**Background**

Fire services and coast watch teams need a day camera and a thermal camera over one area for hours, often far from a runway. They have asked for an unarmed observation drone with a fixed wing that takes off and lands vertically and travels to the site in a van.

**Goals**

- Take-off mass of 70 kg at most.
- Payload of 12 kg: 2 kg of stabilised cameras and 10 kg of further equipment.
- Cruise at 30 m/s for at least 4 hours with the cameras alone.
- At least 3 minutes of hover in each flight.
- Balanced hover thrust of at least 1.5 times the take-off weight.
- Wing and equipment mountings that bear 3.8 g in cruise.
- Cameras that turn without end and tilt from 15 degrees above the horizon to straight down.
- Take-down with hand tools, to sections no longer than 2.1 m and no wider than 1.6 m.
- An outside switch that makes the lift drive dead while the avionics keep running.

**Constraints**

- Assembled, the aircraft stays within 4.8 m of span and 3.2 m of length.
- It stands on unprepared grass and flies in rain.
- The further equipment already exists. It hangs under the belly on four M4 screws at 100 x 54 mm and takes 24 V and CAN.
- Sixty aircraft are built a year.
- The maker is a small aircraft works with cutting, forming, machining, welding, plastics, bonding and electronics shops, and suppliers of castings, forgings, profiles, engines, motors and finished rotors. It lays up no laminates itself.

# The design

**Two jobs, two drives**

At 70 kg the aircraft weighs 687 N. Hover must carry all of that for minutes, while cruise needs only the drag, which I estimate at 84 N at 30 m/s, still to be tested. Tilting rotors would serve both, but their pivots would carry full thrust and a jam would end the landing. I keep the drives apart: electric rotors lift, and a propeller pushes.

Cruise takes 84 N x 30 m/s / 0.66 = 3.8 kW at the shaft. Four hours on batteries would need 15 kWh, or about 90 kg of packs at 169 Wh/kg. So a 100 cc two-stroke drives the propeller directly. It gives 7 N m at 7,000 rpm, which is 5.1 kW, and the 18 x 20 in propeller should pull 112 N at 30 m/s. At 0.45 kg/kWh the engine burns 1.7 kg an hour, and the tank holds about 12 litres.

A propeller in the nose would stand in front of the cameras. It goes behind the fuselage, between two booms 1,200 mm apart, which carry the rotors and the tail.

**Where the weight hangs**

The wing wants the centre of mass near X 1,340, about 18 % along its mean chord. The lift pods stand at X 942 and 2,218, so the front ones carry (2,218 - 1,340) / 1,276 = 69 %. Moving the centre of mass midway, to X 1,580, would put it at 85 % of the chord, where the wing cannot fly. Moving the front pods forward until the shares are equal would put their rotors beside the cameras. I accept the uneven share and fit stronger front motors.

Each front pod lifts 237 N. One rotor alone, which gives 360 N at 12 N m, would need 7.9 N m all the time. That is the motor's whole rating of 8. With a rotor above and one below, each lifts about 118 N and needs 2.6 kW at 4,700 rpm, or 5.2 N m; the peak is 12. The front rotors are 710 mm across. The same size behind would reach about X 2,569 and strike the fins, whose leading edge lies near X 2,510 there, so the rear ones are 560 mm.

The front discs overlap the swept wing. Their pods lean outward by 4 degrees and the blades cone by 3.5, which leaves an estimated 11 mm over the wing. That gap must be measured under thrust.

Hover draws about 330 A from two 52 V, 12 Ah packs. Current rises with thrust to the power 1.5, so the packs' 720 A give (720 / 330)^(2/3) = 1.68 times the weight.

**A wing that comes apart**

A 4.25 m wing cannot travel whole. The centre wing stays on the fuselage and ends at 720 mm each side. Each outer panel slides in on a 40 x 1.5 mm tube. At 3.8 g the panel's net lift is 600 N, on a lever of 641 mm to the joint: 385 N m, or 237 MPa in the ground part of the tube. 6061-T6 would leave little margin, so joiner and outer spar are 7075-T6. At the fuselage the same lift gives 800 N m, or 162 MPa in the 47 x 3.6 mm 6061-T6 centre spar. The inner wing's lift and the boom's weight roughly cancel there. This spar is bent to the sweep in T4 and then aged.

Each boom meets a fixed 63 mm socket under the wing: the front boom slides over it, the rear one into it. Two milled pylons, 110 mm apart, hang the socket from the spars. A front pod at full thrust pulls about 545 N. With the rear pod idle, that puts 545 x 354 / 110 = 1.75 kN on the rear pylon and 2.3 kN on the main one. Each has two M6. The front boom's 62.8 mm bore holds two 20 mm controllers, one above the other, with their leads between. They lie in the rotors' wash, with heat sinks against the tube.

**Metal skins, plastic fairings**

Without laminates, the skins are 5052 sheet, 0.6 mm on the fuselage and 0.5 mm on wing and tail, each pressed in one direction and then trimmed. Frames and ribs are laser-cut plate that sets the shape in the bonding jig. Spars, longerons and booms are sawn tube, and only the sliding seats are honed or ground. Most of the curved fairings are ASA halves with walls of about 2 mm and 1 degree of draft on their steep sides, which suits simple two-part moulds. Wing tips, fin caps and the belly pad are printed, which needs no moulds.

The fuselage holds, from the nose, the cameras, avionics over the packs, the tank and the engine. The tank lies close to the centre of mass, so burning 9 kg moves the balance by only about 11 mm. A closed bulkhead keeps petrol vapour from packs and switchgear. The engine comes off complete with its firewall on four screws.

The aircraft stands on a keel and two ventral fins. A 6 mm 7075 beam and two 7075 feet reach through the fairings to acetal shoes, so the fairings carry no landing load. The propeller is parked level; when it turns, its tip clears flat ground by only 50 mm.

**Steering and looking**

At 35 m/s the air's full pressure over an aileron gives 750 Pa x 0.033 m2 x 0.025 m = 0.62 N m. Rudders and elevators need less. All six use the same kind of servo, of 2 N m rated and 3 peak, with equal arms at servo and surface.

The camera ball hangs in a yoke on four rubber mounts. Taking 2 kg at a 60 mm radius of gyration to 120 degrees a second in 0.1 s needs 0.15 N m. Each axis has a direct motor of 0.25 N m rated and 0.7 peak on two 6804 bearings, and the tilt axis has a third at its far end. A slip ring lets the pan axis turn without end. Seal friction is still to be measured.

**Leads that part with the joints**

Eight fused pairs of 16 mm2 run from the bus block through one connector at the wing root and out to the booms, where plugs close as each boom slides home. The outside switch drops the contactor. The avionics feed is taken ahead of it, so they stay alive.

**Building and taking down**

Frames, floors and longerons are bonded first. Avionics, harness and tank go in before the skins close, then the engine, the centre wing and the packs. Booms and tailplane follow, then on each side the outer panel and the rotors, and the propeller goes on last. For transport the blades fold, and twelve M4 screws free the outer panels, booms and tailplane. The packs come out on the right after 16 screws, which is slow for a field change. In flight the engine's generator charges them, and on the ground they are charged through a belly socket.

**Check against the brief**

- Take-off mass and payload: missed together. I budgeted 50 kg dry, 10 for fuel, of which the tank holds about 9, and 10 of further equipment. Counting every piece and cable gives about 62 kg, to be weighed. Only 8 kg is left for fuel and equipment together, so the full 10 kg cannot fly at 70 kg. This is the price of metal skins. With the equipment aboard it weighs 62 + 10 = 72 kg before any fuel, so frames, tubes and fairings must shed at least 2 kg, plus 1.7 kg for each hour of loaded flight and whatever the generator and the equipment's drag burn on top. The buyer must say how many hours, and the thinner walls need their strength worked out again.
- Four hours at 30 m/s with cameras alone: not shown. 8 / 1.7 = 4.7 h by estimate, but the generator at full load adds about 0.6 kW: 8 / (0.45 x 4.4) = 4.0 h, less its losses and what the lowered ball and the longer legs take. Their drag must be worked out and weight shed for a full tank; then to be tested.
- Hover: 24 Ah / 330 A = 4.4 minutes; to be tested.
- Hover thrust: 1.68 times the weight by calculation, if the packs hold 52 V. For 1.5 times they must still give 606 x 52 / 720 = 44 V at 720 A, also at the landing, or be changed for packs of lower resistance; to be tested.
- 3.8 g: the main spar tubes stay below yield. The joiner sees 237 MPa and the outer spar about 230, if lift follows the chord, against about 500 for 7075-T6; the centre spar sees 162 against about 275 for 6061-T6. Skins, bonds and equipment mountings are to be load-tested.
- Cameras: the movement is met, with endless pan and 20 degrees up to 110 down. The day camera's view above the horizon is missed. The ball's centre lies inside the hull, which covers more than half of the day window at level and all of it at 15 degrees up. The keel also hides part of the view aft. The ball must hang lower, until the whole day window clears the hull at 15 degrees up, ahead and to both sides; the drop has to be worked out, and it adds drag. Aft, belly and keel will still stand in the way, so the aircraft must turn to look there.
- Transport: met. The largest section, fuselage with centre wing, is 1.83 x 1.44 m.
- Assembled size: met, 4.25 m by 2.80 m.
- Outside switch: met by the wiring.
- Equipment interface: screws, 24 V and CAN are met, the room is not. The belly is only about 75 mm off the ground there, so the load must be flat, about 40 mm deep, or hang beside the hull. Keel and ventral fins must grow to suit the equipment's measured depth and the lowered ball, which adds weight that must be shed as well.
- Grass and rain: to be tested. The propeller's 50 mm is too little for tall grass, so the buyer must say how tall it stands, and the longer legs must suit that too. Landing loads on keel beam, booms and pylons are still to be worked out.
- Sixty a year: the methods suit the maker's shops, but tool costs and hours per aircraft have yet to be reckoned.
- Climb is slow: (112 - 84) x 30 / 687 = 1.2 m/s at 30 m/s, before the generator takes its part of the engine's power and the lowered ball and the longer legs add their drag.

**Too heavy, and too close to the grass**

The model that follows still has the 62 kg, the half-hidden ball and the short legs. All three hold up its release.

design.py (build123d, millimetres) builds the pieces and their assembly, and ends with product, the parts list, where each made piece names the folder of its shop programs. Its other words: bodies: what moves as one, the first standing still; joins: how the copies of a body hold; joints: a tree, each at 0 in the pose drawn; loops: pins that close a linkage; cables: drawn only; order: each copy with the way it comes from, and how far; show: about six seconds of the product at work; yearly: how many are made in a year; spec: the ratings, loads, sizes and flows of such a product; drives: what moves each axis; tools: tool points with their payload; balances: it walks, flies, swims or balances. Part 1 of 7:

FILE: design.py
"""Twin-boom lift-plus-cruise VTOL observation drone. X runs aft from the nose, Y to the right wing, Z up from the keel's sole."""

import math
from bisect import bisect
from collections import defaultdict, namedtuple
from functools import cache

from build123d import *


X, Y, Z, ORIGIN = Vector(1, 0, 0), Vector(0, 1, 0), Vector(0, 0, 1), Vector(0, 0, 0)
SIDES = (-1, 1)  # left, right
HANDS = {-1: "left", 1: "right"}
BOND = 0.1  # bond line
STOCK_ROOM = 0.5  # of a slot for a plate as it comes
SEAM = 0.2  # half the gap between two skins
DRAFT, WEB, GROOVE = 1, 1.1, (1.2, 0.4)  # of moulded halves: their draft, the thickness of each at a trailing edge, and a seam line's width and depth
PITCHES = {2.5: 0.45, 3: 0.5, 4: 0.7, 5: 0.8, 6: 1.0}
CLEAR = {2.5: 2.9, 3: 3.4, 4: 4.5, 5: 5.5, 6: 6.6}
TAPPING_PILOT = 2.3

# Fuselage
HULL_ROWS = [  # x, half width, belly, chine, crown
    (0, 3, 230, 233, 236), (43, 31, 203, 219, 261), (104, 66, 169, 205, 296), (182, 98, 146, 196, 329), (257, 118, 134, 192, 353),
    (350, 132, 123, 190, 366), (440, 138, 113, 189, 371), (630, 140, 108, 187, 376), (880, 140, 105, 186, 379), (1010, 140, 104, 212, 379),
    (1200, 140, 102, 213, 379), (1465, 140, 99, 214, 379), (1525, 138, 106, 216, 379), (1574, 131, 133, 224, 379), (1632, 115, 174, 256, 378),
    (1690, 92, 215, 297, 377), (1748, 62, 256, 338, 375)]
HULL_FULLNESS = {1: 2.5, -1: 3.0}  # above and below the chine
HULL_LEAN = {1: 0, -1: 0.2}
HULL_SKIN, LAP, LAND = 0.6, 15, 5  # the skins lap along each chine, and lie on a land beside each frame where they end
CONE_X, BAY_X, FORE_X, MID_X, TAIL_X = 182, 440, 905, 1465, 1748  # seams
HATCH_EDGE = 0.22  # share of the upper section that each side of the nose bay takes
CONE_WALL, CONE_TIP, CONE_BOSS_D, CONE_BOSS_X, PITOT_BOSS = 1.6, 6, 6, 115, (7, 20)
CONE_BOSSES = [(s * y, z) for s in SIDES for y, z in ((82, 200), (46, 300))]
PITOT_D, PITOT_L = 4, 60  # flush in the tip
FRAME_T = 3
FRAME_X = {"nose": CONE_X + SEAM, "bay": BAY_X - FRAME_T, "front": BAY_X, "fore": FORE_X - FRAME_T / 2, "spar": 1072, "tank": 1297,
           "rear": MID_X - FRAME_T, "fire": MID_X, "end": TAIL_X - FRAME_T}  # front faces
BULKHEAD_T = 1.5  # the spar frame is closed, and keeps fuel and its vapour from the packs and the switchgear
FIREWALL_BOLTS, CLINCH_HOLE = [(s * y, z) for s in SIDES for y, z in ((100, 324), (54, 128))], 6.4  # the power unit comes off with its firewall
FLOOR_Z, FLOOR_T, FLOOR_W = 145, 1.5, 168
SHELF_Z, SHELF_T, SHELF_W = 290, 3, 108
LOWER_BEAM, LOWER_BEAM_WALL, LOWER_BEAM_Y = 15, 1.5, 76.5  # longerons
UPPER_BEAM, UPPER_BEAM_WALL, UPPER_BEAM_Y, UPPER_BEAM_Z = 20, 1.5, 74, 330
BEAM_X0, BEAM_X1 = FRAME_X["front"], MID_X
BRACE_T, BRACE_W, BRACE_LAP = 1, 16, 45  # crosses on the longerons' outer faces, where the skin above them comes off or has a window
DOOR_BRACE_T, RIVET_NUT = 1.5, (7, 12, 10, 1)  # the right fore brace is screwed, and the packs come out there; its nuts' body and head
DOOR_BOLTS = [(x, z) for x in (FRAME_X["front"] + 26, FRAME_X["fore"] - 23) for z in (FLOOR_Z - LOWER_BEAM / 2, UPPER_BEAM_Z)]
DOOR_KEY_D = 12  # a driver reaches the two lower screws through the belly
RAIL_Y, RAIL_Z, RAIL_T, RAIL_H, PAYLOAD_BOLTS = 27, 107, 8, 12, (1320, 1420)  # the payload hangs under the centre of mass, on four M4 at 100 x 54
DRAIN_X, DRAIN_D, SOCKET_D, BELLY_SOCKETS = (1060, 1084, 1288, 1436), 6, 12, {"Charge socket": (975, 184), "Payload socket": (1035, 184)}  # x and z, on the right
LIMBER_W, LIMBER_Z = 24, 110  # water and spilt fuel pass under the tank's frame
DECK_X0, DECK_X1, DECK_T = 1078, 1294, 8
DECK_Z = UPPER_BEAM_Z + UPPER_BEAM / 2
WING_NOTCH = (1082, 1274, 364)  # the crown is trimmed away over the deck, between these x and down to this height
DECK_BOLTS = [(x, s * UPPER_BEAM_Y) for x in (DECK_X0 + 12, DECK_X1 - 12) for s in SIDES]
SPACER_D, SPACER_L = 8, UPPER_BEAM - UPPER_BEAM_WALL  # keeps each deck screw from crushing the longeron
DECK_PAD_L, DECK_PAD_T, DECK_PAD_SINK = 28, 5, 11.2  # under each, a pad takes the screw's pull into both side walls of the longeron
BAY_BOLTS = [(s * y, z) for s in SIDES for y, z in ((116, 200), (97, 300))]
BAY_PLUG = (-116, 246)
PLUG_D, PLUG_L, PLUG_NOSE = 14, 18, (10, 8)
ANCHOR_W, ANCHOR_L, ANCHOR_H, ANCHOR_R = 20, 16, 6, 50  # threaded blocks behind the skins
NUT_PLATE = (16, 12, 3)  # behind each lap that is screwed
STATIC_AT, STATIC_D = (408, 198), 3
SPINE_ROWS = [  # x, half width, shoulder, crown, foot (inside the hull)
    (838, 48, 325, 350, 315), (843, 72, 325, 371, 315), (852, 91, 325, 392, 315), (865, 102, 326, 413, 315), (887, 107, 330, 435, 315), (915, 108.5, 352, 448, 320),
    (950, 105, 392, 459, 328), (1000, 105, 444, 471, 330), (1110, 105, 468, 482, 330), (1200, 105, 460, 482, 330), (1350, 105, 420, 467, 330),
    (1480, 105, 376, 446, 330), (1580, 92, 358, 429, 340), (1662, 70, 364, 415, 352), (1748, 42, 373, 389, 362)]
SPINE_FULLNESS = 2.2
SPINE_X0, SPINE_X1, SPINE_W, SPINE_GAP = 1085, MID_X, 105, 0.6  # its seams, its half width between the wing roots, and the sealant under its edges
FORMER_X, FORMER_T, FORMER_AIR = {"lip": 900, "front": 930, "rear": 1046, "wall": 1472, "end": TAIL_X - 1.5}, 1.5, (110, 44, 410)  # front faces; width, height and level of the air's way through the first three
SPINE_FOOT_Y, SPINE_KEY_D = 28, 8  # its nose is screwed down by its floor, through four holes in its roof
ACCESS_AT, ACCESS_L, ACCESS_W, ACCESS_LID = (992, 33), 120, 58, 70  # under it, one each side, shut by its floor, of this half width, on a bead of sealant
INTAKE_LIP, INTAKE_END = [(836, 372), (850, 360), (866, 351), (893, 346)], 897  # the mouth under this lip airs the tank's bay
LIP_WALL, SCREEN_DEPTH, SCREEN_TOP = 1.6, 4, 374  # a screen stands behind the lip
SCREEN_X, SCREEN_SLOT = (868, 876, 884), (3, 346, 355)  # its slots' width, foot and head
SILL_EDGE, SILL_T = [(892, 325), (868, 328), (848, 337), (836, 350), (833, 362), (836, 371)], 1.5  # the screen stands on a sill, which lies on the shoulder
COOLING_X, COOLING_L, COOLING_W, COOLING_Y = 1560, 130, 16, (11, 33)  # the engine draws its air through the spine's roof, behind a wall
GRILLE_ROWS, GRILLE_BAR = 3, 5
HATCH_SLIT, COWL_SLIT, COVER_HOLES = ((398, 323), (408, 335), 2.5), ((1676, 324), (1704, 324), 4), [(630, 197), (630, 206)]
KEEL_ROWS = [  # height above the sole, front, rear, half width
    (0, 540, 716, 12), (8, 524, 752, 16), (22, 510, 784, 21), (45, 492, 822, 27), (70, 473, 857, 33), (100, 452, 887, 38), (130, 434, 906, 42)]
KEEL_SLOPE, KEEL_HEEL, KEEL_WALL, KEEL_END, KEEL_GATE = 3.5, 689, 2.2, 890, 711
KEEL_HOLE, KEEL_HOLE_D = Vector(788, 0, 76), 54
KEEL_SEAM = [(709, 118), (779, 19)]  # x and height above the sole
KEEL_BEAM_T, KEEL_BEAM_Z = 6, (118, 110)  # its underside ahead of and behind the foot
KEEL_TABS, KEEL_SILL = {"front": (124, FLOOR_Z), "fore": (114, 130)}, 168  # in closed slots, which the landing load presses it into
SHOE_X0, SHOE_W, SHOE_T, SHOE_SCREWS, SHOE_SINK = 538, 22, 4, (575, 680), 7.2
KEEL_FOOT, FOOT_PROUD = (558, 705), 0.3  # the beam's foot comes through the fairing and backs the shoe to beyond its heel, so that the fairing bears nothing
PAD_X, PAD_L, PAD_W, PAD_Z, PAD_WAIST = 1488, 86, 152, 85, (95, 3, 2)  # the waist's height, width and depth
RANGER, RANGER_ROOM = (30, 22, 13), 0.35
ANTENNA_X, MAST_X, MAST_Z, GNSS_X, ARMING_X, ARMING_Z = 650, 688, 303, 772, 730, 364

# Tank, batteries and engine
TANK_X, TANK_L, TANK_W, TANK_H, TANK_R, TANK_DRAFT, TANK_WALL = 1082, 362, 232, 164, 36, 2, 2.5
TANK_ROOM, TANK_PAD = 5, (40, 60)  # it shrinks unevenly in the mould and swells in petrol
TANK_Z = FLOOR_Z + FLOOR_T
FILLER_X, FILLER_D, NECK_D, OUTLET_Y, OUTLET_D = 1385, 24, 30, 30, 12  # both holes lie in its top, above the fuel
SQUEEZE = 0.2  # of the seals round filler and outlet
VALVE_D, VALVE_L, VALVE_AT, VALVE_TAIL, FUEL_BORE = 18, 36, 5.5, (12, 21), 3.6  # a solenoid valve on the outlet shuts the tank when the engine stops; its tail's height and reach
UNION_AT, UNION_SHANK, UNION_TAIL = (OUTLET_Y - 6, 205), 9, (11, 16)  # the fuel passes the firewall in two brass elbows, screwed together; their tails' height and reach
Grommet = namedtuple("Grommet", "hole bore panel rim lip")
GROMMETS = {"Wing grommet": Grommet(39, 34, 2, 46, 2.2), "Boom rib grommet": Grommet(39, 34, 3, 45, 3.5), "Firewall grommet": Grommet(10, 5, 3, 13, 3.5), "Tail grommet": Grommet(7, 4, 2, 9.5, 1.2),
            "Bulkhead grommet": Grommet(39, 34, BULKHEAD_T, 46, 2.2), "Neck grommet": Grommet(36, NECK_D, 1.5, 40, 2.2),
            "Filler seal": Grommet(FILLER_D, 18, TANK_WALL, 28, 3.5), "Outlet seal": Grommet(OUTLET_D, 7, TANK_WALL, 16, 3)}
BUNDLE_Y, BUNDLE_Z = 23.5, 325  # where the harness passes the bulkhead; its grommets are filled with sealant
PACK_L, PACK_W, PACK_H, PACK_Y = 280, 74, 100, 43
PACK_ROOM, PACK_PAD, PACK_PAD_T = 4, 36, 6  # a pack varies by 2 and swells, so it stands this far from all metal but the floor, between foam pads
PACK_X = FRAME_X["spar"] - PACK_ROOM - PACK_L
PACK_BUFFER_T, PACK_DIVIDERS, PACK_SIDE_PAD_Z = 16, (850, 1030), 226  # thicker pads part the packs, and take up their length at the stop
PACK_STOP_X = PACK_X - PACK_BUFFER_T + 2
PACK_DOOR_X, PACK_DOOR_LIFT = 470, (36, 28)  # where a pack passes the chine, and how far it is lifted under the shelf and beside it
PACK_STOP, PACK_STOP_Z, PACK_LUG = (90, 36, 3), (165, 185), 22
STRAP_W, PACK_STRAP, TANK_STRAPS = 25, 828, (1160, 1340)
PACK_PLUG_X, PACK_PLUG, PACK_SOCKET = 862, (24, 44, 14), (16, 34, 12)  # its socket is sunk in its top, and no finger reaches a live contact
PACK_LATCH, PACK_BARB = (8, 1.2), 0.5
CRANK_Z, PROP_X, PROP_R, PROP_PITCH, PROP_HUB, PROP_HUB_D, PROP_BOLTS = 320, 1762, 228.6, 508, 22, 50, 15  # 18 x 20 in; its tip clears the ground by 50
# Its wide blades take the engine's 7 N m at 7,000 rpm, and give 112 N at 30 m/s and 97 N at 35
PROP_ROWS = [(0, 0.12, 12), (0.1, 0.17, 11), (0.22, 0.23, 9), (0.4, 0.28, 7), (0.6, 0.28, 5.5), (0.75, 0.25, 4.2), (0.88, 0.19, 3), (0.96, 0.125, 2.2), (1, 0.06, 1.4)]  # as BLADE_ROWS
PROP_CAMBER, PROP_AHEAD = 0.02, 0.3  # shares of the chord: its camber, and what lies ahead of the blade's axis
ENGINE_MOUNTS = [(s * 68, z) for s in SIDES for z in (238, 308)]  # four M6 at 136 x 70
ENGINE_BUFFER, ENGINE_PLATE, ENGINE_STUD, TAILPIPE_X, TAILPIPE_D = 20, 6, 18, 1729, 13
TAILPIPE_ROWS, TAILPIPE_BORE = [(209, 5), (222, 6.5), (234, 8), (241, 10), (246, 13)], 8  # height and radius of its stub, from the mouth up to the flared root
TAILPIPE_HOLE = 36  # pipe and shroud stand clear of the cowl; the engine sinks 7 there at 3.8 g
VENT_X, VENT_Y, VENT_D = (1632, 1658, 1684), (15, 45), 26  # cooling air leaves under the mouth of the engine's shroud
EXHAUST_D, EXHAUST_WALL, EXHAUST_L = 16, 1, 32  # the silencer's main outlet ends flush in the last inner vent on the right, and the cooling air flows round it
EXHAUST_SAG = 2  # it stands this much higher, and the engine's weight on its mounts centres it
SPINNER_L = 42
Unit = namedtuple("Unit", "x y length width height")
SHELF_UNITS = {"Autopilot": Unit(505, -25, 90, 50, 26), "Backup battery": Unit(505, 29, 100, 40, 28), "Payload computer": Unit(626, 0, 104, 84, 34),
               "Radio": Unit(738, 0, 80, 70, 22), "Contactor": Unit(935, 0, 52, 76, 44), "Bus block": Unit(987, 0, 40, 96, 46)}
FIREWALL_UNITS = {"Engine controller": Unit(186, 86, 70, 44, 22), "Regulator": Unit(186, -86, 70, 44, 26), "Fuel pump": Unit(134, 0, 26, 64, 24)}
FEED_SWITCH = Unit(297, -86, 26, 44, 18)  # on the fore frame, under the fore cover
UNIT_FOOT = 3
CORE_D, PACK_LEAD_D = 7, 12  # silicone wire of 16 and 50 mm2
CORE_STEP, CORE_RANK, VOID = 7.2, 7.5, 13.4  # the bundle is three by three, with a signal lead in its middle and others along its sides
LUG_D, LUG_L, LUG_PITCH, LUG_Y, LUG_Z = 10, 30, 12, 19, 321  # each core is plugged into the bus block, under the windows in the top skin
RISER_X, RISER_Y, CONTACT_PITCH = 1187, 16.5, (12, 10)  # the harness parts at the wing root, in one connector on the deck
WING_PLUG, WING_PLUG_Z, WING_PLUG_NOSE, WING_PLUG_EAR, WING_PLUG_LOCK = (38, 66, 18), 374, 8, 6, 23
WING_PLUG_SCREWS, WING_SOCKET_SCREWS = [(s * WING_PLUG_LOCK, 0) for s in SIDES], [(s * 31, s * 16) for s in SIDES]
BOARD_X, BOARD_L, BOARD_W, BOARD_T, BOARD_LIFT, BOARD_EDGE = 845, 100, 100, 1.6, 10, 4.5
BOARD_HOLES = [(a * (BOARD_L / 2 - BOARD_EDGE), b * (BOARD_W / 2 - BOARD_EDGE)) for a in SIDES for b in SIDES]

# Wing
HALF_SPAN = 2125
WING_ROWS = [(0, 962, 1460, 436, 371, 73), (HALF_SPAN, 1715, 1880, 383, 374, 20)]  # y, leading and trailing edge x, their heights, thickness
WING_CAMBER, SKIN, TRAILING_EDGE, RIB_T = 0.025, 0.5, 1.6, 2
WING_EDGE = 2 * SKIN + BOND  # the wing's skins are bonded to each other along its trailing edge
WING_JOINT, WING_TIP = 720, 2060
ROOT_Y, FLARE_AHEAD, FLARE_UP, FLARE_DOWN = 180, 30, 8, 47  # inboard of this rib the skins flare into the spine: ahead, above and below
SPAR_CHORD, REAR_SPAR_OFFSET, LOOM_OFFSET = 0.3, Vector(110, 0, -11), Vector(62, 0, -5)
Tube = namedtuple("Tube", "d wall start end")
CENTRE_SPAR, CENTRE_REAR_SPAR = Tube(47, 3.6, 0, 712), Tube(22, 1.5, 0, 712)  # y from and to
CENTRE_BEND, CENTRE_REAR_BEND = 140, 100  # the main spar is bent in T4 and then aged to T6; the rear one bears its bend in T6
JOINER, REAR_PIN, OUTER_SPAR = Tube(40, 1.5, 490, 1120), Tube(12.7, 1.5, 680, 912), Tube(25, 2, 920, 1720)
SLIDE_PLAY, LEAD_IN = 0.1, (0.4, 5)  # where one tube slides into another, the bore is honed and the tube ground, with a taper at its tip
PIN_BUSH_L, PIN_BUSH_D = 24, 12.9  # takes the rear pin
Stringers = namedtuple("Stringers", "start length chords")  # y at which they start; each one's share of the chord, negative under the wing
STRINGER, STRINGER_WALL = 6, 0.5
STRINGERS = {"Centre stringer": Stringers(ROOT_Y + 1, 550, (0.2, 0.37, 0.52, 0.68, -0.37, -0.68)), "Outer stringer": Stringers(721.5, 1030, (0.2, 0.42, 0.62))}
BUSH_L, BUSH_Y, LOCK_Y = 20, (930, 1098), 665
CLOSING_D, CLOSING_WALL, CLOSING_AHEAD, FIN_CLOSING_AHEAD = 10, 1, 20, 18  # the spar ahead of each hinge
COVE_AHEAD, COVE_FLANGE, COVE_T, COVE_START = 13, 7.5, 0.5, 6  # a channel joins both skins ahead of each aileron and elevator
NOSE_D, NOSE_WALL = 4, 0.5  # both skins are bonded to this tube along each leading edge
BOOM_RIB_Y, BOOM_RIB_T = 570, 3  # takes the rear pylon's load into the skins
ROOT_RIB_T, PANEL_RIB_T = 3, 2.5  # skins and stringers end on these ribs
CONDUITS = {"Servo conduit": Tube(10, 0.5, 745, 1224), "Light conduit": Tube(6, 0.5, 1300, WING_TIP - 1.5)}
COLLAR_Y, FITTING_T, FITTING_RIM, COLLAR_FOOT = 50, 16, 3.2, 10
COLLAR_HOLES = {"main": (36, (49,)), "rear": (18, (25, 47))}  # their diameter and depths under the spar
AILERON_Y0, AILERON_Y1 = 1200, 1850
FLAP_CHORD, FLAP_R, FLAP_WALL, FLAP_CAP, SHROUD = 50, 7, 1.1, 3, 5  # one profile for ailerons and elevators
HINGE_D, HINGE_BUSH = 3, (4.5, 3)
LATCH_D, LATCH_L, LATCH_REACH, LATCH_HOLE, LATCH_HOLE_AT = 6, 18, 4, 5, 12  # each hinge pin is sprung, and a pick draws it back through a hole in the underside; the surface then lifts out aft
SPIGOT_T, SPIGOT_CHORD = 5, 26  # bonded into each end of a control surface, behind its cap
TIP_LIGHT = (1744, 1850, 4, 3)  # x from and to, depth, height
TIP_WALL, COMPASS, COMPASS_CHORD = 2.2, (24, 22, 8), 0.33  # a compass lies in each tip, far from the lift currents

# Servo linkage, the same at all six surfaces
LINK_L, ARM_L, ARM_T, EYE_T, EYE_BUSH, EYE_PLAY = 60, 18, 3, 4, 4.5, 0.1
EYE_AT = FLAP_CAP + EYE_PLAY  # along the hinge from the horn's outer face
ARM_AT = EYE_AT + EYE_T + EYE_PLAY
SERVO_X0, SERVO_X1, SERVO_AT, SERVO_H, SERVO_T = -10, 26, 11, 36, 15
SERVO_FRAME = (-22, 38, -0.3, 58)  # fore and aft of the servo's axis; along the hinge
SERVO_COVER = (-19.5, 35.5, 2.5, 55.5)
SERVO_FRAME_T, SERVO_COVER_T = 3, 1.5
COVER_SCREWS = [(a, b) for a in (-15.5, 31.5) for b in (16, 51.5)]
SERVO_SCREWS = [(18, 20), (-2, 40)]

# Booms and pods
BOOM_Y, BOOM_Z = 600, 290
FRONT_POD_X, REAR_POD_X, POD_LEAN, POD_D, POD_CORE, POD_SEAT = 942, 2218, 2, 104, 94, 100
FRONT_POD, REAR_POD = (47, 71), (43, 43)  # below and above the boom
POD_CANT = {"front": 4, "rear": 0}  # the front pods also lean outward, which lifts their upper discs over the wing
POD_BLIND, POD_PLATE = 36, (30, 20, 1.5)
FRONT_BOOM, SOCKET, REAR_BOOM = Tube(66, 1.6, FRONT_POD_X - POD_BLIND, 1258), Tube(63, 1.6, 1168, 1668), Tube(60, 1.8, 1440, 2430)  # x from and to
TAIL_SLEEVE, BOOM_BAND, BAND_MITRE, SOCKET_MITRE = Tube(56, 1.2, 2370, 2592), Tube(64, 1.8, 1958, 1970), 28, 45
FRONT_LOCK_X, REAR_LOCK_X, BOOM_PORT, SOCKET_PORT = 1186, 1625, 24, 32
LOCK_PAD = (14, 22, 6)  # width, length, height
BOOM_PLUG_D, BOOM_PLUG_L, BOOM_SOCKET_L, BOOM_PLUG_NOSE, CARRIER_T = 36, 12, 18, (28, 12), 2  # each boom plugs in as it slides home, and stops on the discs that carry plug and socket
PLUG_CARRIER_T, CARRIER_SINK, CARRIER_LUG = 3, 7, (12, 8, 10)  # the plug's disc is screwed to two lugs (width, height, length), and the controllers slide out between them
ESC_L, ESC_H, ESC_SCREWS, FRONT_ESC_X, REAR_ESC_X = {"front": 100, "rear": 78}, 20, 28, 1045, 2110  # one above the other, in their rotor's wash
CRADLE_W, CRADLE_L, CRADLE_T = 38, 30, 4
PYLON_T, PYLON_RIM, PYLON_SCREW_Y = 34, 2.8, 10.5  # each foot is bonded and has two M6 side by side, which keep it shut to 60 N m across the boom
PYLON_STEM, PYLON_HOLES = {"main": 24, "rear": 18}, {"main": (18, (38, 60)), "rear": (12, (23, 38, 53))}  # the holes' diameter and depths under the spar
RING_L, RING_WALL, RING_SEAT = 31, 3.6, 20  # keeps the socket round under each pylon, and seats its screws
NUT_BLOCK, NUT_BLOCK_H = 14, 7  # gives each lock screw its thread behind a thin wall
MOUNT_LIP, MOUNT_DEPTH, MOUNT_T, MOUNT_SCREW_AT, MOUNT_PORT, MOUNT_WINDOW, MOUNT_WINDOW_AT = 2, 9, 4, 5, 22, 24, 31
MOUNT_VENT, MOUNT_VENT_AT = 12, 37
MOTOR_H, MOTOR_BOLTS, HUB_BOLTS, HUB_PILOT = 58, 25, 15.5, 10  # radii of the bolt circles, four M4 each
Motor = namedtuple("Motor", "stator_d stack foot magnet_bore can_bore recess")  # foot: the stack's height over the base; recess: in the bell, for the windings' ends
MOTORS = {"front": Motor(92, 35, 10, 93, 97, 2), "rear": Motor(88.8, 28, 14, 90, 96, 0)}  # the front rotors carry two thirds of the weight, and have a larger stator in a case of the same size
HUB_L, HUB_W, HUB_T, BLADE_BOLT, BLADE_ROOT, BLADE_PLATE_T = 72, 32, 6, 26, 6, 3
PIVOT_D, PIVOT_SINK, WASHER_D, WASHER_T = 8, 11.2, 18, 1  # each blade turns on a sleeve between two friction washers
SHIM_D, SHIM_T = 16, 0.5
DISC_BORE, DISC_D, DISC_T, DISC_FREE, DISC_FITTED = 8.2, 16, 0.6, 1.05, 0.8  # a disc spring, DIN 2093 B 16, presses on them with 330 N, and they hold 0.8 N m
PIVOT_L = BLADE_ROOT + 2 * WASHER_T + SHIM_T + DISC_FITTED
FRONT_ROTOR, REAR_ROTOR = (355, 234, 3.5), (280, 188, 1.5)  # radius, pitch and coning; the front blades are coned to clear the wing
BLADE_ROWS = [(0, 0.06, 5.5), (0.08, 0.11, 5.5), (0.18, 0.16, 5.5), (0.3, 0.175, 5.2), (0.5, 0.15, 4), (0.7, 0.115, 3), (0.88, 0.08, 2.2), (0.96, 0.055, 1.8), (1, 0.025, 1.2)]  # along the blade, chord over radius, thickness
BLADE_CAMBERS = [(0, 0), (0.02, 0), (0.3, 0.05), (1, 0.05)]  # along the blade, camber over chord; the root lies flat between its washers
SADDLE_ROWS = [(290, 1112, 1440, 31), (322, 1144, 1456, 31), (340, 1161, 1486, 30), (356, 1175, 1520, 29), (372, 1188, 1562, 29), (420, 1222, 1590, 29)]  # z, front, rear, half width
CUFF_ROWS = [(1066, 35, 40), (1090, 35, 40), (1120, 35, 300), (1170, 35, 900), (1262, 35, 900), (1320, 33.3, 900), (1410, 33.3, 1100), (1470, 33.3, 400), (1570, 33.3, 400)]  # x, its radius round the boom, and its blend
SADDLE_ENDS, SADDLE_EDGE = (1096, 1462), [(1462, 325), (1478, 332), (1511, 348), (1540, 360), (1556, 365)]  # x of the cuff's ends; the trailing edge
SADDLE_FLARE = (0.5, 24)  # it widens into the wing by this share, over this height
SADDLE_WALL, SADDLE_GATE, SADDLE_SEAM = 1.6, 1250, [(1232, 266), (1262, 310), (1293, 360), (1318, 382)]

# Tail, about the fin's own middle plane
FIN_ROWS = [(335, 2474, 2728, 0, 0, 27), (691, 2636, 2797, 0, 0, 20)]
FIN_Z0, FIN_Z1, FIN_TOP, RUDDER_TOP, RUDDER_STEP = 335, 667, 691, 616, (2743, 2756)
RUDDER_FOOT, RUDDER_HEAD, RUDDER_HORN_Z, RUDDER_GAP, RUDDER_R = Vector(2650, 0, FIN_Z0), Vector(2719, 0, RUDDER_TOP), 478, 3, (7.8, 6.8)
FIN_SPAR, FIN_SPAR_CHORD, FIN_REAR_SPAR = Tube(14, 1.5, 256, 672), 0.2, (318, 570)  # z from and to; the spar passes through the tail sleeve
FIN_LAP = 12
ROOT_ROWS = [(200, 2523, 2731, 20), (227, 2498, 2724, 22), (260, 2468, 2718, 24), (290, 2456, 2719, 26), (320, 2467, 2725, 27), (335, 2474, 2728, 27), (365, 2488, 2734, 27)]  # z, front, rear, thickness
BULB_ROWS = [(2400, 30, 200), (2430, 30, 300), (2462, 30, 750), (2500, 30, 1100), (2596, 30, 1100), (2660, 23, 900), (2729, 12.5, 210), (2750, 9, 105), (2780, 5.5, 40), (2806, 3, 16)]  # x, radius, blend
CONE_EDGE = [(2720, 32), (2721, 25), (2730, 16.5), (2750, 11), (2780, 7), (2797, 4)]  # x and half height of the cone, from the trailing edge to its tip
BULB_SLOT = (2682, 2710, 4)  # x from and to, height
ROOT_WALL, ROOT_DECK, ROOT_RIB, ROOT_LAND, ROOT_GATE = 1.8, 3, (2604, 319), 24, 2640  # a deck and a rib (x and z) hold spar and hinge wire; the halves are bonded on a land along the trailing edge
TAIL_TIP = 2800
VENTRAL_ROWS = [(81, 2637, 2786, 0, 0, 11), (87, 2629, 2792, 0, 0, 12), (96, 2620, 2770, 0, 0, 13), (108, 2609, 2757, 0, 0, 14), (227, 2498, 2724, 0, 0, 22)]
VENTRAL_ROD, VENTRAL_ROD_D, VENTRAL_ROD_WALL = (Vector(2546, 0, 320), Vector(2650, 0, 125)), 12, 2  # the aircraft stands on it; it passes through the tail sleeve
VENTRAL_FOOT, VENTRAL_FOOT_T, VENTRAL_TANG = (2651, 2692, 96), 6, (5, 20)  # x from and to and top of its base; it backs the shoe, and its tang is bonded in the rod
VENTRAL_WALL, VENTRAL_RIB, VENTRAL_GATE = 1.8, 2.5, 2650  # of each shell
TAIL_SHOE, TAIL_SHOE_SCREWS = (2638, 2700, 11, 5), (2656, 2686)  # x from and to, width, thickness
VENTRAL_SEAM = [(2671, 228), (2695, 138), (2740, 138)]
ROOT_SEAMS = [(2681, 336), (2679, 314), (2730, 314)], [(2639, 226), (2639, 247), (2679, 247), (2679, 258), (2730, 258)]
RUDDER_MARKS, RUDDER_MARK_Z = (8, 20), (465, 492)  # behind the hinge
RUDDER_WALL, RUDDER_RIB, RUDDER_LAND = 1.6, 3, 10  # its shells are bonded on the ribs at their ends and round the horn, in which the wire runs, and on a land along the trailing edge
TAILPLANE_Z, TAILPLANE_Y = 680, 560
TAILPLANE_ROWS = [(y, 2634, 2796, TAILPLANE_Z, TAILPLANE_Z, 21) for y in (-BOOM_Y, BOOM_Y)]
TAILPLANE_SPAR_D, TAILPLANE_SPAR_WALL, TAILPLANE_SPAR_X, TAILPLANE_RIBS, TAIL_LOOM_X = 12, 1.5, 2656, (12, 285, 557), 2700
# The tailplane lifts out between the fins' caps; two screws at each end pass through sleeves in the cap into its spars, with their heads sunk in the cap's outer face
CAP_SLEEVE_D, CAP_SLEEVE_L, TAIL_INSERT_L = 7, 40, 14
TAIL_PLUG_D, TAIL_PLUG_L, TAIL_PLUG_NOSE, TAIL_PLUG_Y = 11.8, 13, (6, 6), 574  # the elevator's lead parts there
WIRE_END, WIRE_END_PILOT = (5, 12, 6), 4.3  # thread, length and grip of the plug by which a rudder's hinge wire is screwed in and drawn out

# Turret, about the crossing of its axes; the ball looks along -X and tilts about Y
TURRET = Vector(276, 0, 139)
PAN, TILT = 66, 25
BALL_R, BALL_SIDE, BALL_WALL, TURRET_GAP = 85, 63.5, 2.5, 2
WINDOWS, WINDOW_X, WINDOW_T = ((10, 40), (-24, 22)), -76, 2  # height and diameter of the day and the thermal window
BENCH_X, BENCH_T, BENCH_SCREWS = -40, 2, [(a * 30, b * 42) for a in SIDES for b in SIDES]
CAMERA_SCREWS = [(s * y, z) for y, z in ((13, 32), (13.5, -24)) for s in SIDES]
CAMERA_BOARD, CAMERA_BOARD_SCREWS = (-35, -21, 26, 24), [(-28, s * 18) for s in SIDES]  # y from and to, half height, length
YOKE_Y, YOKE_ARM_T, YOKE_R, YOKE_W, BRIDGE_Z, BRIDGE_T, BRIDGE_SCREWS = 66, 4, 33, 44, 90, 8, 14
CHEEK_SCREWS, CHEEK_SEAT = 27.5, 74
PILOT_D, SHAFT_BOLTS, HOUSING_BOLTS, DRIVER_BOLTS, SHAFT_BORE = 16, 17, 32, 20.5, 13  # the drive that pan and tilt share
STACK_AT, BEARING_AT, CLIP_AT, RING_AT, DRIVER_AT, HOUSING_AT, HOUSING_END, FLANGE_T, CAP_T = 10, (24, 31), 38, 40.5, 43.5, 5, 38, 5, 2
IDLER_BEARING_AT, LEAD_HOLE = 6, 4.5
SEAL_AT, SEAL_D, SEAL_SPIGOT, SEAL_TRACK = 1, 50, 28, 20  # a lip seal 40 x 50 x 4 lies in each hub's spigot (radius), and runs on the shaft's flange (radius)
BALL_LAP, BALL_DRAFT, CHEEK_WALL = 3, 0.6, 2  # the ball's halves lap, and are bedded on each other and on both hubs in sealant; it breathes through a dryer
PLATE_Z = BRIDGE_Z + BRIDGE_T + HOUSING_AT + FLANGE_T
COLLAR_OUTLINE, COLLAR_T = [(296, 106), (396, 117), (432, 80)], 3  # x and half width of the lip behind the ball
PLATE_T, TURRET_BUFFER, TURRET_STUD, TURRET_MOUNT, TURRET_PORT = 3, 15, 10, 64, 160
TURRET_SHELF_Z = TURRET.Z + PLATE_Z - TURRET_BUFFER - PLATE_T


# ---------------------------------------------------------------- Plain solids and placing
Bore = namedtuple("Bore", "at along d depth kind", defaults=["drill"])  # kind: drill, ream, tap (through) or blind (tapped)


def rod(a, b, d):
    a, b = Vector(a), Vector(b)
    return Solid.make_cylinder(d / 2, (b - a).length, Plane(a, z_dir=b - a))


def block(x0, x1, y0, y1, z0, z1):
    return Solid.make_box(x1 - x0, y1 - y0, z1 - z0, Plane((x0, y0, z0)))


def prism(points, way):
    """The polygon through these points, drawn out both ways."""
    return Solid.extrude(Face(Wire.make_polygon([Vector(p) - way for p in points])), way * 2)


def beyond(point, normal):
    """All that lies on that side of a plane."""
    return Solid.make_cylinder(1500, 1500, Plane(point, z_dir=normal))


def bores(holes):
    """The solids that these holes take out; a blind thread is drilled three pitches deeper."""
    out = []
    for h in holes:
        at, way = Vector(h.at), Vector(h.along).normalized()
        out.append(rod(at - way, at + way * h.depth, h.d))
        if h.kind == "blind":
            out.append(rod(at, at + way * (h.depth + 3 * PITCHES[h.d]), h.d - PITCHES[h.d]))
    return out


def polar(radius, count=4, start=45):
    return [(radius * math.cos(a), radius * math.sin(a)) for k in range(count) for a in [math.radians(start + 360 * k / count)]]


def lay(origin, x, y):
    return Location(Plane(origin, x_dir=x, z_dir=Vector(x).cross(y)))


def stand(origin, z, x=None):
    return Location(Plane(origin, x_dir=x, z_dir=z))


def sided(v, side):
    """A point or direction of the right side, on the given side."""
    return Vector(v.X, side * v.Y, v.Z)


def spot(place, x=0, y=0, z=0):
    return (place * Pos(x, y, z)).position


def way(place, direction):
    return spot(place, *direction) - place.position


def square_to(v, axis):
    return (v - axis * v.dot(axis)).normalized()


def steps(a, b, count):
    return [a + (b - a) * k / count for k in range(count + 1)]


def solve(f, a, b):
    """Where f changes its sign between a and b."""
    first = f(a)
    for _ in range(22):
        a, b = (a, (a + b) / 2) if first * f((a + b) / 2) <= 0 else ((a + b) / 2, b)
    return (a + b) / 2


def mirrored(shape):
    with BuildPart() as part:
        add(shape)
        mirror(about=Plane.XZ, mode=Mode.REPLACE)
    return part.part


# ---------------------------------------------------------------- Lofted surfaces
def read(rows, at):
    """The row at this station, on curves that pass through the given rows and never overshoot them."""
    return row_at(tuple(rows), at)


@cache
def row_at(rows, at):
    def slope(j, i):
        near = rows[max(j - 1, 0):j + 2]
        rates = [(b[i] - a[i]) / (b[0] - a[0]) for a, b in zip(near, near[1:])]
        p, q = rates[0], rates[-1]
        return 2 * p * q / (p + q) if p * q > 0 else 0

    k = min(max(bisect([r[0] for r in rows], at) - 1, 0), len(rows) - 2)
    a, b = rows[k:k + 2]
    h = b[0] - a[0]
    t = min(max((at - a[0]) / h, 0), 1)
    past = at - a[0] - t * h
    return [(1 + 2 * t) * (1 - t) ** 2 * a[i] + t * (1 - t) ** 2 * h * slope(k, i) + t * t * (3 - 2 * t) * b[i] + t * t * (t - 1) * h * slope(k + 1, i)
            + past * slope(k + (past > 0), i) for i in range(1, len(a))]


def arch(v, fullness):
    """Half a superellipse from (1, 0) over (0, 1) to (-1, 0)."""
    c, s = math.cos(math.pi * v), math.sin(math.pi * v)
    r = (abs(c) ** fullness + abs(s) ** fullness) ** (-1 / fullness)
    return r * c, r * s


def curve(f, v0, v1, count=20):
    step = (v1 - v0) / count
    ends = [(f(v + step / 100) - f(v - step / 100)) * 50 for v in (v0, v1)]
    return Edge.make_spline([f(v) for v in steps(v0, v1, count)], ends, parameters=list(range(count + 1)), scale=False)


def closed(*chains):
    """A wire through these chains of edges, each taken as it runs, with lines across the gaps."""
    edges = []
    for this, following in zip(chains, chains[1:] + chains[:1]):
        a, b = this[-1] @ 1, following[0] @ 0
        edges += [*this, *([Edge.make_line(a, b)] if (a - b).length > 1e-4 else [])]
    return Wire(edges)


def lofted(wires, ruled=False):
    return Solid.make_loft(wires, ruled or len(wires) == 2)


def soft_max(a, b, blend):
    """The larger of two values, rounded off where they lie within blend of each other."""
    return max(a, b) + max(blend - abs(a - b), 0) ** 3 / (6 * blend ** 2)


def blended(square, stations, radius, count=22):
    """Half of a fairing that flows out of a boom, on the +y side. square(x, z): its half width squared, negative outside its outline."""
    def section(x):
        points = []
        for side in SIDES:
            reach = solve(lambda d: square(x, BOOM_Z + side * d), 0, 140)
            even = (radius(x) / reach) ** 0.6  # the points lie closer on the boom than on the blade
            rises = [reach * t * (even + (1 - even) * t * t) for a in steps(0, math.pi / 2, count) for t in [math.sin(a)]]
            half = [Vector(x, math.sqrt(square(x, BOOM_Z + side * d)), BOOM_Z + side * d) for d in rises[:-1]] + [Vector(x, 0, BOOM_Z + side * reach)]
            half.append(sided(half[-2], -1))
            points += half[1:] if side > 0 else half[::-1]
        flank = Edge.make_spline(points, parameters=list(range(len(points))))
        a, b = (Vector(x, -20, p.Z) for p in (points[-1], points[0]))
        return closed([flank], [Edge.make_line(a, b)])
    return lofted([section(x) for x in stations])


def side_view(chains, y):
    """A closed outline through these runs of (x, z), each a line or a curve."""
    return closed(*[[Edge.make_spline(p) if len(p) > 2 else Edge.make_line(*p)] for chain in chains for p in [[Vector(x, y, z) for x, z in chain]]])


def cut_to(outline, y0, y1):
    """The solid between the side views outline(0) at the parting and outline(taper) at y1, which draft has moved in by taper."""
    slope = math.tan(math.radians(DRAFT))
    return lofted([side_view(outline(y * slope), y) for y in (y0, y1)])


Moulding = namedtuple("Moulding", "envelope room gate")  # the cavity forms the envelope, and the core the room


def drafted(corners, wall, y0, y1):
    """Likewise for a polygon of (x, z), taken anticlockwise, and moved in by this wall."""
    def outline(taper):
        points = [Vector(x, z) for x, z in corners]
        inward = [Z.cross(b - a).normalized() for a, b in zip(points, points[1:] + points[:1])]
        moved = [p + (m + n) * ((wall + taper) / (1 + m.dot(n))) for p, m, n in zip(points, inward[-1:] + inward, inward)]
        return [[(a.X, a.Y), (b.X, b.Y)] for a, b in zip(moved, moved[1:] + moved[:1])]
    return cut_to(outline, y0, y1)


def hollowed(moulding):
    with BuildPart() as part:
        add(moulding.envelope)
        add(moulding.room, mode=Mode.SUBTRACT)
    return part.part


class Surface:
    """An outer surface: s runs along it from section to section, v round a section."""
    along, out = X, 1

    def normal(self, s, v):
        return (self.point(s + 0.1, v) - self.point(s - 0.1, v)).cross(self.point(s, v + 1e-4) - self.point(s, v - 1e-4)).normalized() * self.out

    def sunk(self, s, v, depth):
        """The point of that section which lies this deep under the surface."""
        if not depth:
            return self.point(s, v)
        n = self.normal(s, v)
        flat = n - self.along * n.dot(self.along)
        return self.point(s, v) - flat * (depth / flat.dot(flat))

    def short_of(self, s, v, toward, gap):
        """The v that lies a gap from this one."""
        return v + math.copysign(gap, toward - v) * 2e-4 / (self.point(s, v + 1e-4) - self.point(s, v - 1e-4)).length

    def chain(self, s, v0, v1, depth=0, gap=0):
        return [curve(lambda v: self.sunk(s, v, depth), self.short_of(s, v0, v1, gap), self.short_of(s, v1, v0, gap))]

    def shell(self, stations, v0, v1, wall):
        """A sheet under the surface, its long edges trimmed level or upright."""
        def inner_end(s, v, toward):
            def tangent(s):
                return (self.point(s, self.short_of(s, v, toward, 2 * SEAM)) - self.point(s, v)).normalized()
            axis = max((X, Y, Z), key=lambda a: abs(tangent((stations[0] + stations[-1]) / 2).dot(a)))
            end = self.short_of(s, v, toward, SEAM)
            return end + (end - v) / SEAM * (self.point(s, end) - self.sunk(s, end, wall)).dot(axis) / tangent(s).dot(axis)
        return self.loft([closed(self.chain(s, v0, v1, 0, SEAM), self.chain(s, inner_end(s, v1, v0), inner_end(s, v0, v1), wall)) for s in stations])

    def loft(self, wires):
        return lofted(wires)

    def half(self, stations, depth=0):
        """The solid under the surface, from v 0 to 1."""
        return lofted([closed(self.chain(s, 0, 1, depth)) for s in stations])


class Hull(Surface):
    """The fuselage above (1) or below (-1) its chine; v runs from the right chine to the left."""

    def __init__(self, side):
        self.side, self.out = side, -side

    def point(self, x, v):
        width, belly, chine, crown = read(HULL_ROWS, x)
        across, up = arch(v, HULL_FULLNESS[self.side])
        rise = up * (crown - chine if self.side > 0 else chine - belly)
        return Vector(x, (width - HULL_LEAN[self.side] * rise) * across, chine + self.side * rise)

    def at_height(self, x, z):
        return solve(lambda v: self.point(x, v).Z - z, 0, 0.5)

class Lapped(Hull):
    """The belly's skin runs on past each chine as an upright lip."""

    def lip(self, x, depth=0):
        """The top of the right lip, this deep under its outer face."""
        chine, crown = read(HULL_ROWS, x)[2:]
        z = chine + min(LAP, 0.15 * (crown - chine))
        return Vector(x, TOP.sunk(x, TOP.at_height(x, z), HULL_SKIN + BOND + depth).Y, z)

    def chain(self, s, v0, v1, depth=0, gap=0):
        lip = self.lip(s, depth)
        knee = solve(lambda v: self.sunk(s, v, depth).Y - lip.Y, 0, 0.3)
        ends = [min(max(v, knee), 1 - knee) for v in (self.short_of(s, v0, v1, gap), self.short_of(s, v1, v0, gap))]
        belly = super().chain(s, *ends, depth)[0]
        a, b = belly @ 0, belly @ 1
        first, last = (v in (knee, 1 - knee) for v in ends)
        return [Edge.make_line((s, a.Y, lip.Z), a)] * first + [belly] + [Edge.make_line(b, (s, b.Y, lip.Z))] * last


class Lid(Hull):
    """A sheet that lies on the crown."""

    def point(self, x, v):
        return TOP.sunk(x, v, -BOND - HULL_SKIN)


class Spine(Surface):
    """The dorsal fairing: an arch that comes down to the hull, and between the wing roots only to their flares."""
    out = -1

    def point(self, x, v):
        width, shoulder, crown, _ = read(SPINE_ROWS, x)
        across, up = arch(v, SPINE_FULLNESS)
        return Vector(x, width * across, shoulder + up * (crown - shoulder))

    def chain(self, s, v0, v1, depth=0, gap=0):
        top, foot = super().chain(s, v0, v1, depth)[0], read(SPINE_ROWS, s)[3]
        a, b = top @ 0, top @ 1
        return [Edge.make_line((a.X, a.Y, foot), a), top, Edge.make_line(b, (b.X, b.Y, foot))]


class Foil(Surface):
    """A wing or fin; v runs from the trailing edge below (-1) round the leading edge (0) to the trailing edge above (1)."""

    def __init__(self, rows, along, up, camber=0, edge=TRAILING_EDGE):
        self.rows, self.along, self.up, self.camber, self.edge = rows, along, up, camber, edge
        self.out = along.cross(X).dot(up)

    def middle(self, s, u):
        front, rear, high, low, _ = read(self.rows, s)
        return self.along * s + X * (front + (rear - front) * u) + self.up * (high + (low - high) * u + 4 * self.camber * (rear - front) * u * (1 - u))

    def ahead(self, s, distance):
        """The middle of the section, this far ahead of its trailing edge."""
        front, rear = read(self.rows, s)[:2]
        return self.middle(s, 1 - distance / (rear - front))

    def point(self, s, v):
        u = v * v  # NACA four-digit thickness, with a blunt trailing edge
        half = 5 * read(self.rows, s)[4] * (0.2969 * abs(v) - 0.126 * u - 0.3516 * u ** 2 + 0.2843 * u ** 3 - 0.1036 * u ** 4) + self.edge * u / 2
        return self.middle(s, u) + self.up * math.copysign(half, v)

    def wire(self, s, depth=0, last=1):
        return closed(self.chain(s, -last, 0, depth) + self.chain(s, 0, last, depth))

    def solid(self, stations, depth=0, last=1, ruled=True):
        return lofted([self.wire(s, depth, last) for s in stations], ruled)

    def crossing(self, plane, v, depth, thickness=0):
        """Where the line of this v meets the plane: deep enough for a square-cut plate of that thickness."""
        s = plane.origin.dot(self.along)
        lean = abs(self.normal(s, v).dot(plane.z_dir))
        a, b = (self.sunk(s + k, v, depth + lean * thickness / 2) for k in (-20, 20))
        return plane.to_local_coords(a + (b - a) * ((plane.origin - a).dot(plane.z_dir) / (b - a).dot(plane.z_dir)))


class Flared(Foil):
    """The centre wing, whose root flows into the spine."""

    def point(self, s, v):
        near, rest = max((ROOT_Y - s) / (ROOT_Y - SPINE_W), 0) ** 2.6, 1 - v * v
        rise = 2.6 * v * rest * ((FLARE_UP + FLARE_DOWN) - (FLARE_DOWN - FLARE_UP) * math.tanh(4 * v)) / 2
        return super().point(s, v) + Vector(-FLARE_AHEAD * rest ** 4, 0, rise) * near

    def loft(self, wires):
        """Its last bay is straight."""
        return lofted(wires[:-1]).fuse(lofted(wires[-2:]))


TOP, BELLY, LAPPED, LID, SPINE = Hull(1), Hull(-1), Lapped(-1), Lid(1), Spine()
CENTRE_WING = Flared(WING_ROWS, Y, Z, WING_CAMBER, WING_EDGE)
WING, FIN, TAILPLANE = Foil(WING_ROWS, Y, Z, WING_CAMBER, WING_EDGE), Foil(FIN_ROWS, Z, Y), Foil(TAILPLANE_ROWS, Y, Z)
VENTRAL = Foil(VENTRAL_ROWS, Z, Y, edge=2 * WEB)


def hull_wire(x, depth=0):
    gap = depth and 0.3 + 0.3 * depth
    return closed(TOP.chain(x, 0, 1, depth, gap), BELLY.chain(x, 1, 0, depth, gap))


def teardrop(z, front, rear, width, fullness):
    """The right half of a level section of the keel, run on past its middle plane."""
    def point(v):
        along, across = arch(v, fullness)
        return Vector((front + rear) / 2 - (rear - front) / 2 * along, width * across, z)
    return closed([curve(point, -0.04, 1.04)])


# ---------------------------------------------------------------- Lines of the wing and tail (right side)
def spar(y):
    return WING.middle(y, SPAR_CHORD)


def rear_spar(y):
    return spar(y) + REAR_SPAR_OFFSET


def wing_loom(y):
    return spar(y) + LOOM_OFFSET


def nose_line(foil, s):
    return foil.sunk(s, 0, SKIN + BOND / 2 + NOSE_D / 2)


def stringer_line(name, chord):
    """Where a stringer starts, the way that it runs, and the way to its skin."""
    start, length, _ = STRINGERS[name]
    v = math.copysign(math.sqrt(abs(chord)), chord)
    a, b = (WING.sunk(y, v, SKIN + (BOND + STRINGER) / 2) for y in (start, start + length))
    along = (b - a).normalized()
    return a, along, square_to(WING.normal(start + length / 2, v), along)


def fin_spar(z):
    return FIN.middle(z, FIN_SPAR_CHORD)


def rudder_line(z, ahead=0):
    return RUDDER_FOOT + RUDDER_WAY * ((z - RUDDER_FOOT.Z) / RUDDER_WAY.Z) - X * (ahead / RUDDER_WAY.Z)


SPAR_WAY = (spar(1) - spar(0)).normalized()
SPAR_LEVEL = square_to(SPAR_WAY, Z)
SPAR_AFT = SPAR_LEVEL.cross(Z)
FIN_SPAR_WAY = (fin_spar(1) - fin_spar(0)).normalized()
RUDDER_WAY = (RUDDER_HEAD - RUDDER_FOOT).normalized()
Hinge = namedtuple("Hinge", "at along aft out length")  # at: the horn's outer face; out: the side of the linkage


def hinge(a, b, trailing, out):
    along = (b - a).normalized()
    aft = square_to(trailing - a, along)
    return Hinge(a, along, aft, along.cross(aft) * math.copysign(1, along.cross(aft).dot(out)), round((b - a).length))


AILERON_AHEAD = FLAP_CHORD / (WING.middle(1, 1) - WING.middle(0, 1)).normalized().Y
AILERON = hinge(WING.ahead(AILERON_Y0, AILERON_AHEAD), WING.ahead(AILERON_Y1, AILERON_AHEAD), WING.middle((AILERON_Y0 + AILERON_Y1) / 2, 1), -Z)
ELEVATOR_GAP = RIB_T / 2 + 0.5
ELEVATOR = hinge(TAILPLANE.ahead(TAILPLANE_RIBS[2] - ELEVATOR_GAP, FLAP_CHORD), TAILPLANE.ahead(TAILPLANE_RIBS[0] + ELEVATOR_GAP, FLAP_CHORD), TAILPLANE.middle(0, 1), -Z)
RUDDER = hinge(rudder_line(RUDDER_HORN_Z), RUDDER_FOOT, FIN.middle(RUDDER_HORN_Z, 1), -Y)
Servo = namedtuple("Servo", "at aft out along")  # at: on its axis, level with the horn's outer face


def servo_seat(foil, h):
    """The servo lies one link's length ahead of the hinge, its frame against the inside of the skin."""
    sign = math.copysign(1, h.out.dot(foil.up))
    planes = [Plane(h.at + h.along * k, x_dir=h.aft, z_dir=h.along) for k in SERVO_FRAME[2:]]
    skins = [[(p.X, p.Y * plane.y_dir.dot(h.out)) for v in steps(0.25, 0.95, 14) for p in [foil.crossing(plane, sign * v, SKIN + BOND / 2)]] for plane in planes]

    def seat(front):
        a, b = (h.aft * x + h.out * min(read(rows, x)[0] for rows in skins) for x in (front, front + SERVO_FRAME[1] - SERVO_FRAME[0]))
        aft = (b - a).normalized()
        out = square_to(h.out, aft)
        return Servo(h.at + a - aft * SERVO_FRAME[0] - out * (SERVO_T / 2), aft, out, h.along)
    return seat(solve(lambda front: (seat(front).at - h.at).length - LINK_L, -1.6 * LINK_L, -LINK_L))


AILERON_SERVO, ELEVATOR_SERVO, RUDDER_SERVO = servo_seat(WING, AILERON), servo_seat(TAILPLANE, ELEVATOR), servo_seat(FIN, RUDDER)


def on_cover(servo, aft=0, along=0, out=0):
    return servo.at + servo.aft * aft + servo.along * along + servo.out * (SERVO_T / 2 + out)


def servo_window(servo):
    a0, a1, b0, b1 = SERVO_COVER
    return [on_cover(servo, a, b, 1) for a, b in ((a0 - 0.6, b0 - 0.6), (a1 + 0.6, b0 - 0.6), (a1 + 0.6, b1 + 0.6), (a0 - 0.6, b1 + 0.6))]


def horn_notch(h):
    return [h.at + h.out * FLAP_R + h.aft * a + h.along * b for a, b in ((-11, -0.9), (0, -0.9), (0, FLAP_CAP + 0.9), (-11, FLAP_CAP + 0.9))]


def flap_cutout(h):
    return [h.at + h.aft * a + h.along * b for a, b in ((-SHROUD, -0.8), (90, -0.8), (90, h.length + 0.8), (-SHROUD, h.length + 0.8))]


# ---------------------------------------------------------------- Skins
Skin = namedtuple("Skin", "surface stations v0 v1 wall pull holes windows cutouts slits", defaults=[(), (), (), ()])  # slits are pierced from the side
Spot = namedtuple("Spot", "at normal across sag")  # sag: how far the skin falls away under a nut


def on_skin(surface, s, v, nut=7):
    at, n = surface.point(s, v), surface.normal(s, v)
    sag = max((at - surface.point(s, surface.short_of(s, v, end, nut))).dot(n) for end in (-1, 2))
    return Spot(at, n, X.cross(n).normalized(), sag)


def both_sides(surface, places):
    return [on_skin(surface, x, u) for x, v in places for u in (1 - v, v)]


def on_lap(places):
    """Both sides of the hull at each (x, z), square to the lip; the sag is the depth of the lip's inner face."""
    spots = []
    for x, z in places:
        at, along = TOP.point(x, TOP.at_height(x, z)), LAPPED.lip(x + 1) - LAPPED.lip(x - 1)
        n = Z.cross(along).normalized()
        spots += [Spot(sided(at, s), sided(n, s), sided(along.normalized(), s), (at - LAPPED.lip(x, HULL_SKIN)).dot(n)) for s in SIDES]
    return spots


def by_chine(x, above=6):
    return x, read(HULL_ROWS, x)[2] + above


def by_frame(name, side, z=None, y=None, surface=TOP, land=0):
    """Against that face of a frame or of its land, at this height or this far from the middle."""
    x = FRAME_X[name] + FRAME_T / 2 + side * (FRAME_T / 2 + land + ANCHOR_L / 2 + BOND)
    return x, surface.at_height(x, z) if z else solve(lambda v: surface.point(x, v).Y - y, 0, 0.5)


HATCH_SCREWS = both_sides(TOP, [(x, TOP.short_of(x, HATCH_EDGE, 1, 4.5)) for x in (294, 388)])
FORE_SCREWS = both_sides(TOP, [by_frame("front", 1, 280), by_frame("front", 1, 222), by_frame("fore", -1, 280)])
FORE_LAP_SCREWS = on_lap([by_chine(604), by_chine(800)])
MID_SCREWS = both_sides(TOP, [by_frame("tank", 1, 244), by_frame("rear", -1, 244)])
COWL_SCREWS = on_lap([by_chine(1520), by_chine(1600, 7.5), by_chine(1660, 8)])
COWL_BELLY_SCREWS = both_sides(BELLY, [(x + BOND, v) for y in (88, 110) for x, v in [by_frame("fire", 1, y=y, surface=BELLY)]])
SPINE_FEET = both_sides(TOP, [by_frame("fore", 1, y=SPINE_FOOT_Y, land=LAND), by_frame("spar", -1, y=SPINE_FOOT_Y)])
SPINE_SCREWS = [on_skin(SPINE, x, v) for x in (SPINE_X0 + 4, SPINE_X1 - 4) for v in (0.38, 0.62)]
ANTENNA, GNSS = on_skin(TOP, ANTENNA_X, 0.5), on_skin(TOP, GNSS_X, 0.5)
MAST, ARMING = (on_skin(TOP, x, 1 - TOP.at_height(x, z)) for x, z in ((MAST_X, MAST_Z), (ARMING_X, ARMING_Z)))
FILLER = on_skin(SPINE, FILLER_X, 0.5)
STATIC_PORTS = on_lap([STATIC_AT])
SOCKET_SPOTS = {name: on_skin(BELLY, x, BELLY.at_height(x, z), SOCKET_D - 1) for name, (x, z) in BELLY_SOCKETS.items()}
STUD_D = 8
PAD_SCREWS = [on_skin(BELLY, PAD_X - 8, v) for v in (0.37, 0.63)]
VENTS = both_sides(BELLY, [(x, solve(lambda v: BELLY.point(x, v).Y - y, 0, 0.5)) for x in VENT_X for y in VENT_Y])
EXHAUST = min(VENTS, key=lambda p: math.hypot(p.at.X - VENT_X[-1], p.at.Y - VENT_Y[0]))


def pierced(spots, d=CLEAR[3]):
    return [Bore(p.at + p.normal * 2, -p.normal, d, 5) for p in spots]


def oblong(centre, u, half_u, half_v):
    return [centre + u * (a * half_u) + Z.cross(u) * (b * half_v) for a, b in ((-1, -1), (1, -1), (1, 1), (-1, 1))]


def between(x0, x1, count):
    return steps(x0 + SEAM, x1 - SEAM, count)


def upright(at, d, reach=30):
    return Bore(Vector(at) - Z * reach, Z, d, 2 * reach)


def slit(a, b, width):
    """The outline of a slot between two (x, z)."""
    a, b = (Vector(x, 0, z) for x, z in (a, b))
    across = (b - a).cross(Y).normalized() * (width / 2)
    return [a + across, b + across, b - across, a - across]


def nibbled(a, b, width):
    """The same slot on both shoulders of the hull, as a run of round punches"""
    return pierced(both_sides(TOP, [(x, TOP.at_height(x, z)) for x, z in zip(steps(a[0], b[0], 9), steps(a[1], b[1], 9))]), width)


RUDDER_CUTOUT = [rudder_line(FIN_Z0 - 5, SHROUD), Vector(TAIL_TIP, 0, FIN_Z0 - 5), Vector(TAIL_TIP, 0, FIN_TOP), Vector(RUDDER_STEP[1], 0, FIN_TOP),
                 Vector(RUDDER_STEP[1], 0, FIN_Z1), Vector(RUDDER_STEP[0], 0, RUDDER_TOP), rudder_line(RUDDER_TOP, SHROUD)]
CENTRE_PANEL, OUTER_PANEL = [*steps(SPINE_W + 2 * SEAM, ROOT_Y, 9), WING_JOINT - SEAM], between(WING_JOINT, WING_TIP, 1)
LID_EDGE = solve(lambda v: TOP.point(SPINE_X0, v).Y - ACCESS_LID, 0, 0.5)
GRILLE_PITCH = (COOLING_L + GRILLE_BAR) / GRILLE_ROWS
GRILLE = [oblong(Vector(x, s * y, read(SPINE_ROWS, x)[2]), X, (GRILLE_PITCH - GRILLE_BAR) / 2, COOLING_W / 2)
          for k in range(GRILLE_ROWS) for x in [COOLING_X + (k - (GRILLE_ROWS - 1) / 2) * GRILLE_PITCH] for y in COOLING_Y for s in SIDES]
SPINE_KEYS = [on_skin(SPINE, p.at.X, solve(lambda v: (SPINE.point(p.at.X, v) - p.at).dot(p.across), 0.1, 0.9)) for p in SPINE_FEET]
ELEVATOR_CUTOUTS = [[sided(p, s) for p in flap_cutout(ELEVATOR)] for s in SIDES]
SKINS = {
    "bay belly": Skin(LAPPED, between(CONE_X + SEAM, BAY_X, 14), 0, 0.5, HULL_SKIN, -Z, [upright(TURRET, 2 * (BALL_R + TURRET_GAP), 60), *pierced(STATIC_PORTS[1:], STATIC_D + 0.2)]),
    "bay side": Skin(TOP, between(CONE_X, BAY_X, 14), 0, HATCH_EDGE, HULL_SKIN, Y, pierced(STATIC_PORTS[1:], STATIC_D + 0.2)),
    "hatch": Skin(TOP, between(CONE_X, BAY_X, 30), HATCH_EDGE, 1 - HATCH_EDGE, HULL_SKIN, Z, pierced(HATCH_SCREWS) + nibbled(*HATCH_SLIT)),
    "fore belly": Skin(LAPPED, between(BAY_X, FORE_X, 18), 0, 1, HULL_SKIN, -Z, pierced(FORE_LAP_SCREWS) + pierced([on_skin(BELLY, x, BELLY.at_height(x, z)) for x, z in DOOR_BOLTS[::2]], DOOR_KEY_D),
                       [oblong(Vector(620, 0, 108), X, 96, KEEL_BEAM_T / 2 + 1)]),
    "fore cover": Skin(TOP, between(BAY_X, FORE_X, 18), 0, 1, HULL_SKIN, Z,
                       pierced(FORE_SCREWS + FORE_LAP_SCREWS) + pierced([ANTENNA, GNSS, MAST, ARMING], STUD_D + 0.4) + pierced(on_lap(COVER_HOLES), 2.5)),
    "mid belly": Skin(LAPPED, between(FORE_X, MID_X, 32), 0, 1, HULL_SKIN, -Z,
                      pierced(SOCKET_SPOTS.values(), SOCKET_D + 0.4) + pierced([on_skin(BELLY, x, 0.5) for x in DRAIN_X], DRAIN_D)
                      + [upright((x, s * RAIL_Y, RAIL_Z - 6), 9, 4) for x in PAYLOAD_BOLTS for s in SIDES]),
    "mid top": Skin(TOP, between(FORE_X, MID_X, 32), 0, 1, HULL_SKIN, Z, pierced(MID_SCREWS + SPINE_FEET) + [upright(TOP.point(FILLER_X, 0.5), GROMMETS["Neck grommet"].hole)],
                    [oblong(sided(Vector(*ACCESS_AT, 375), s), X, ACCESS_L / 2, ACCESS_W / 2) for s in SIDES]),
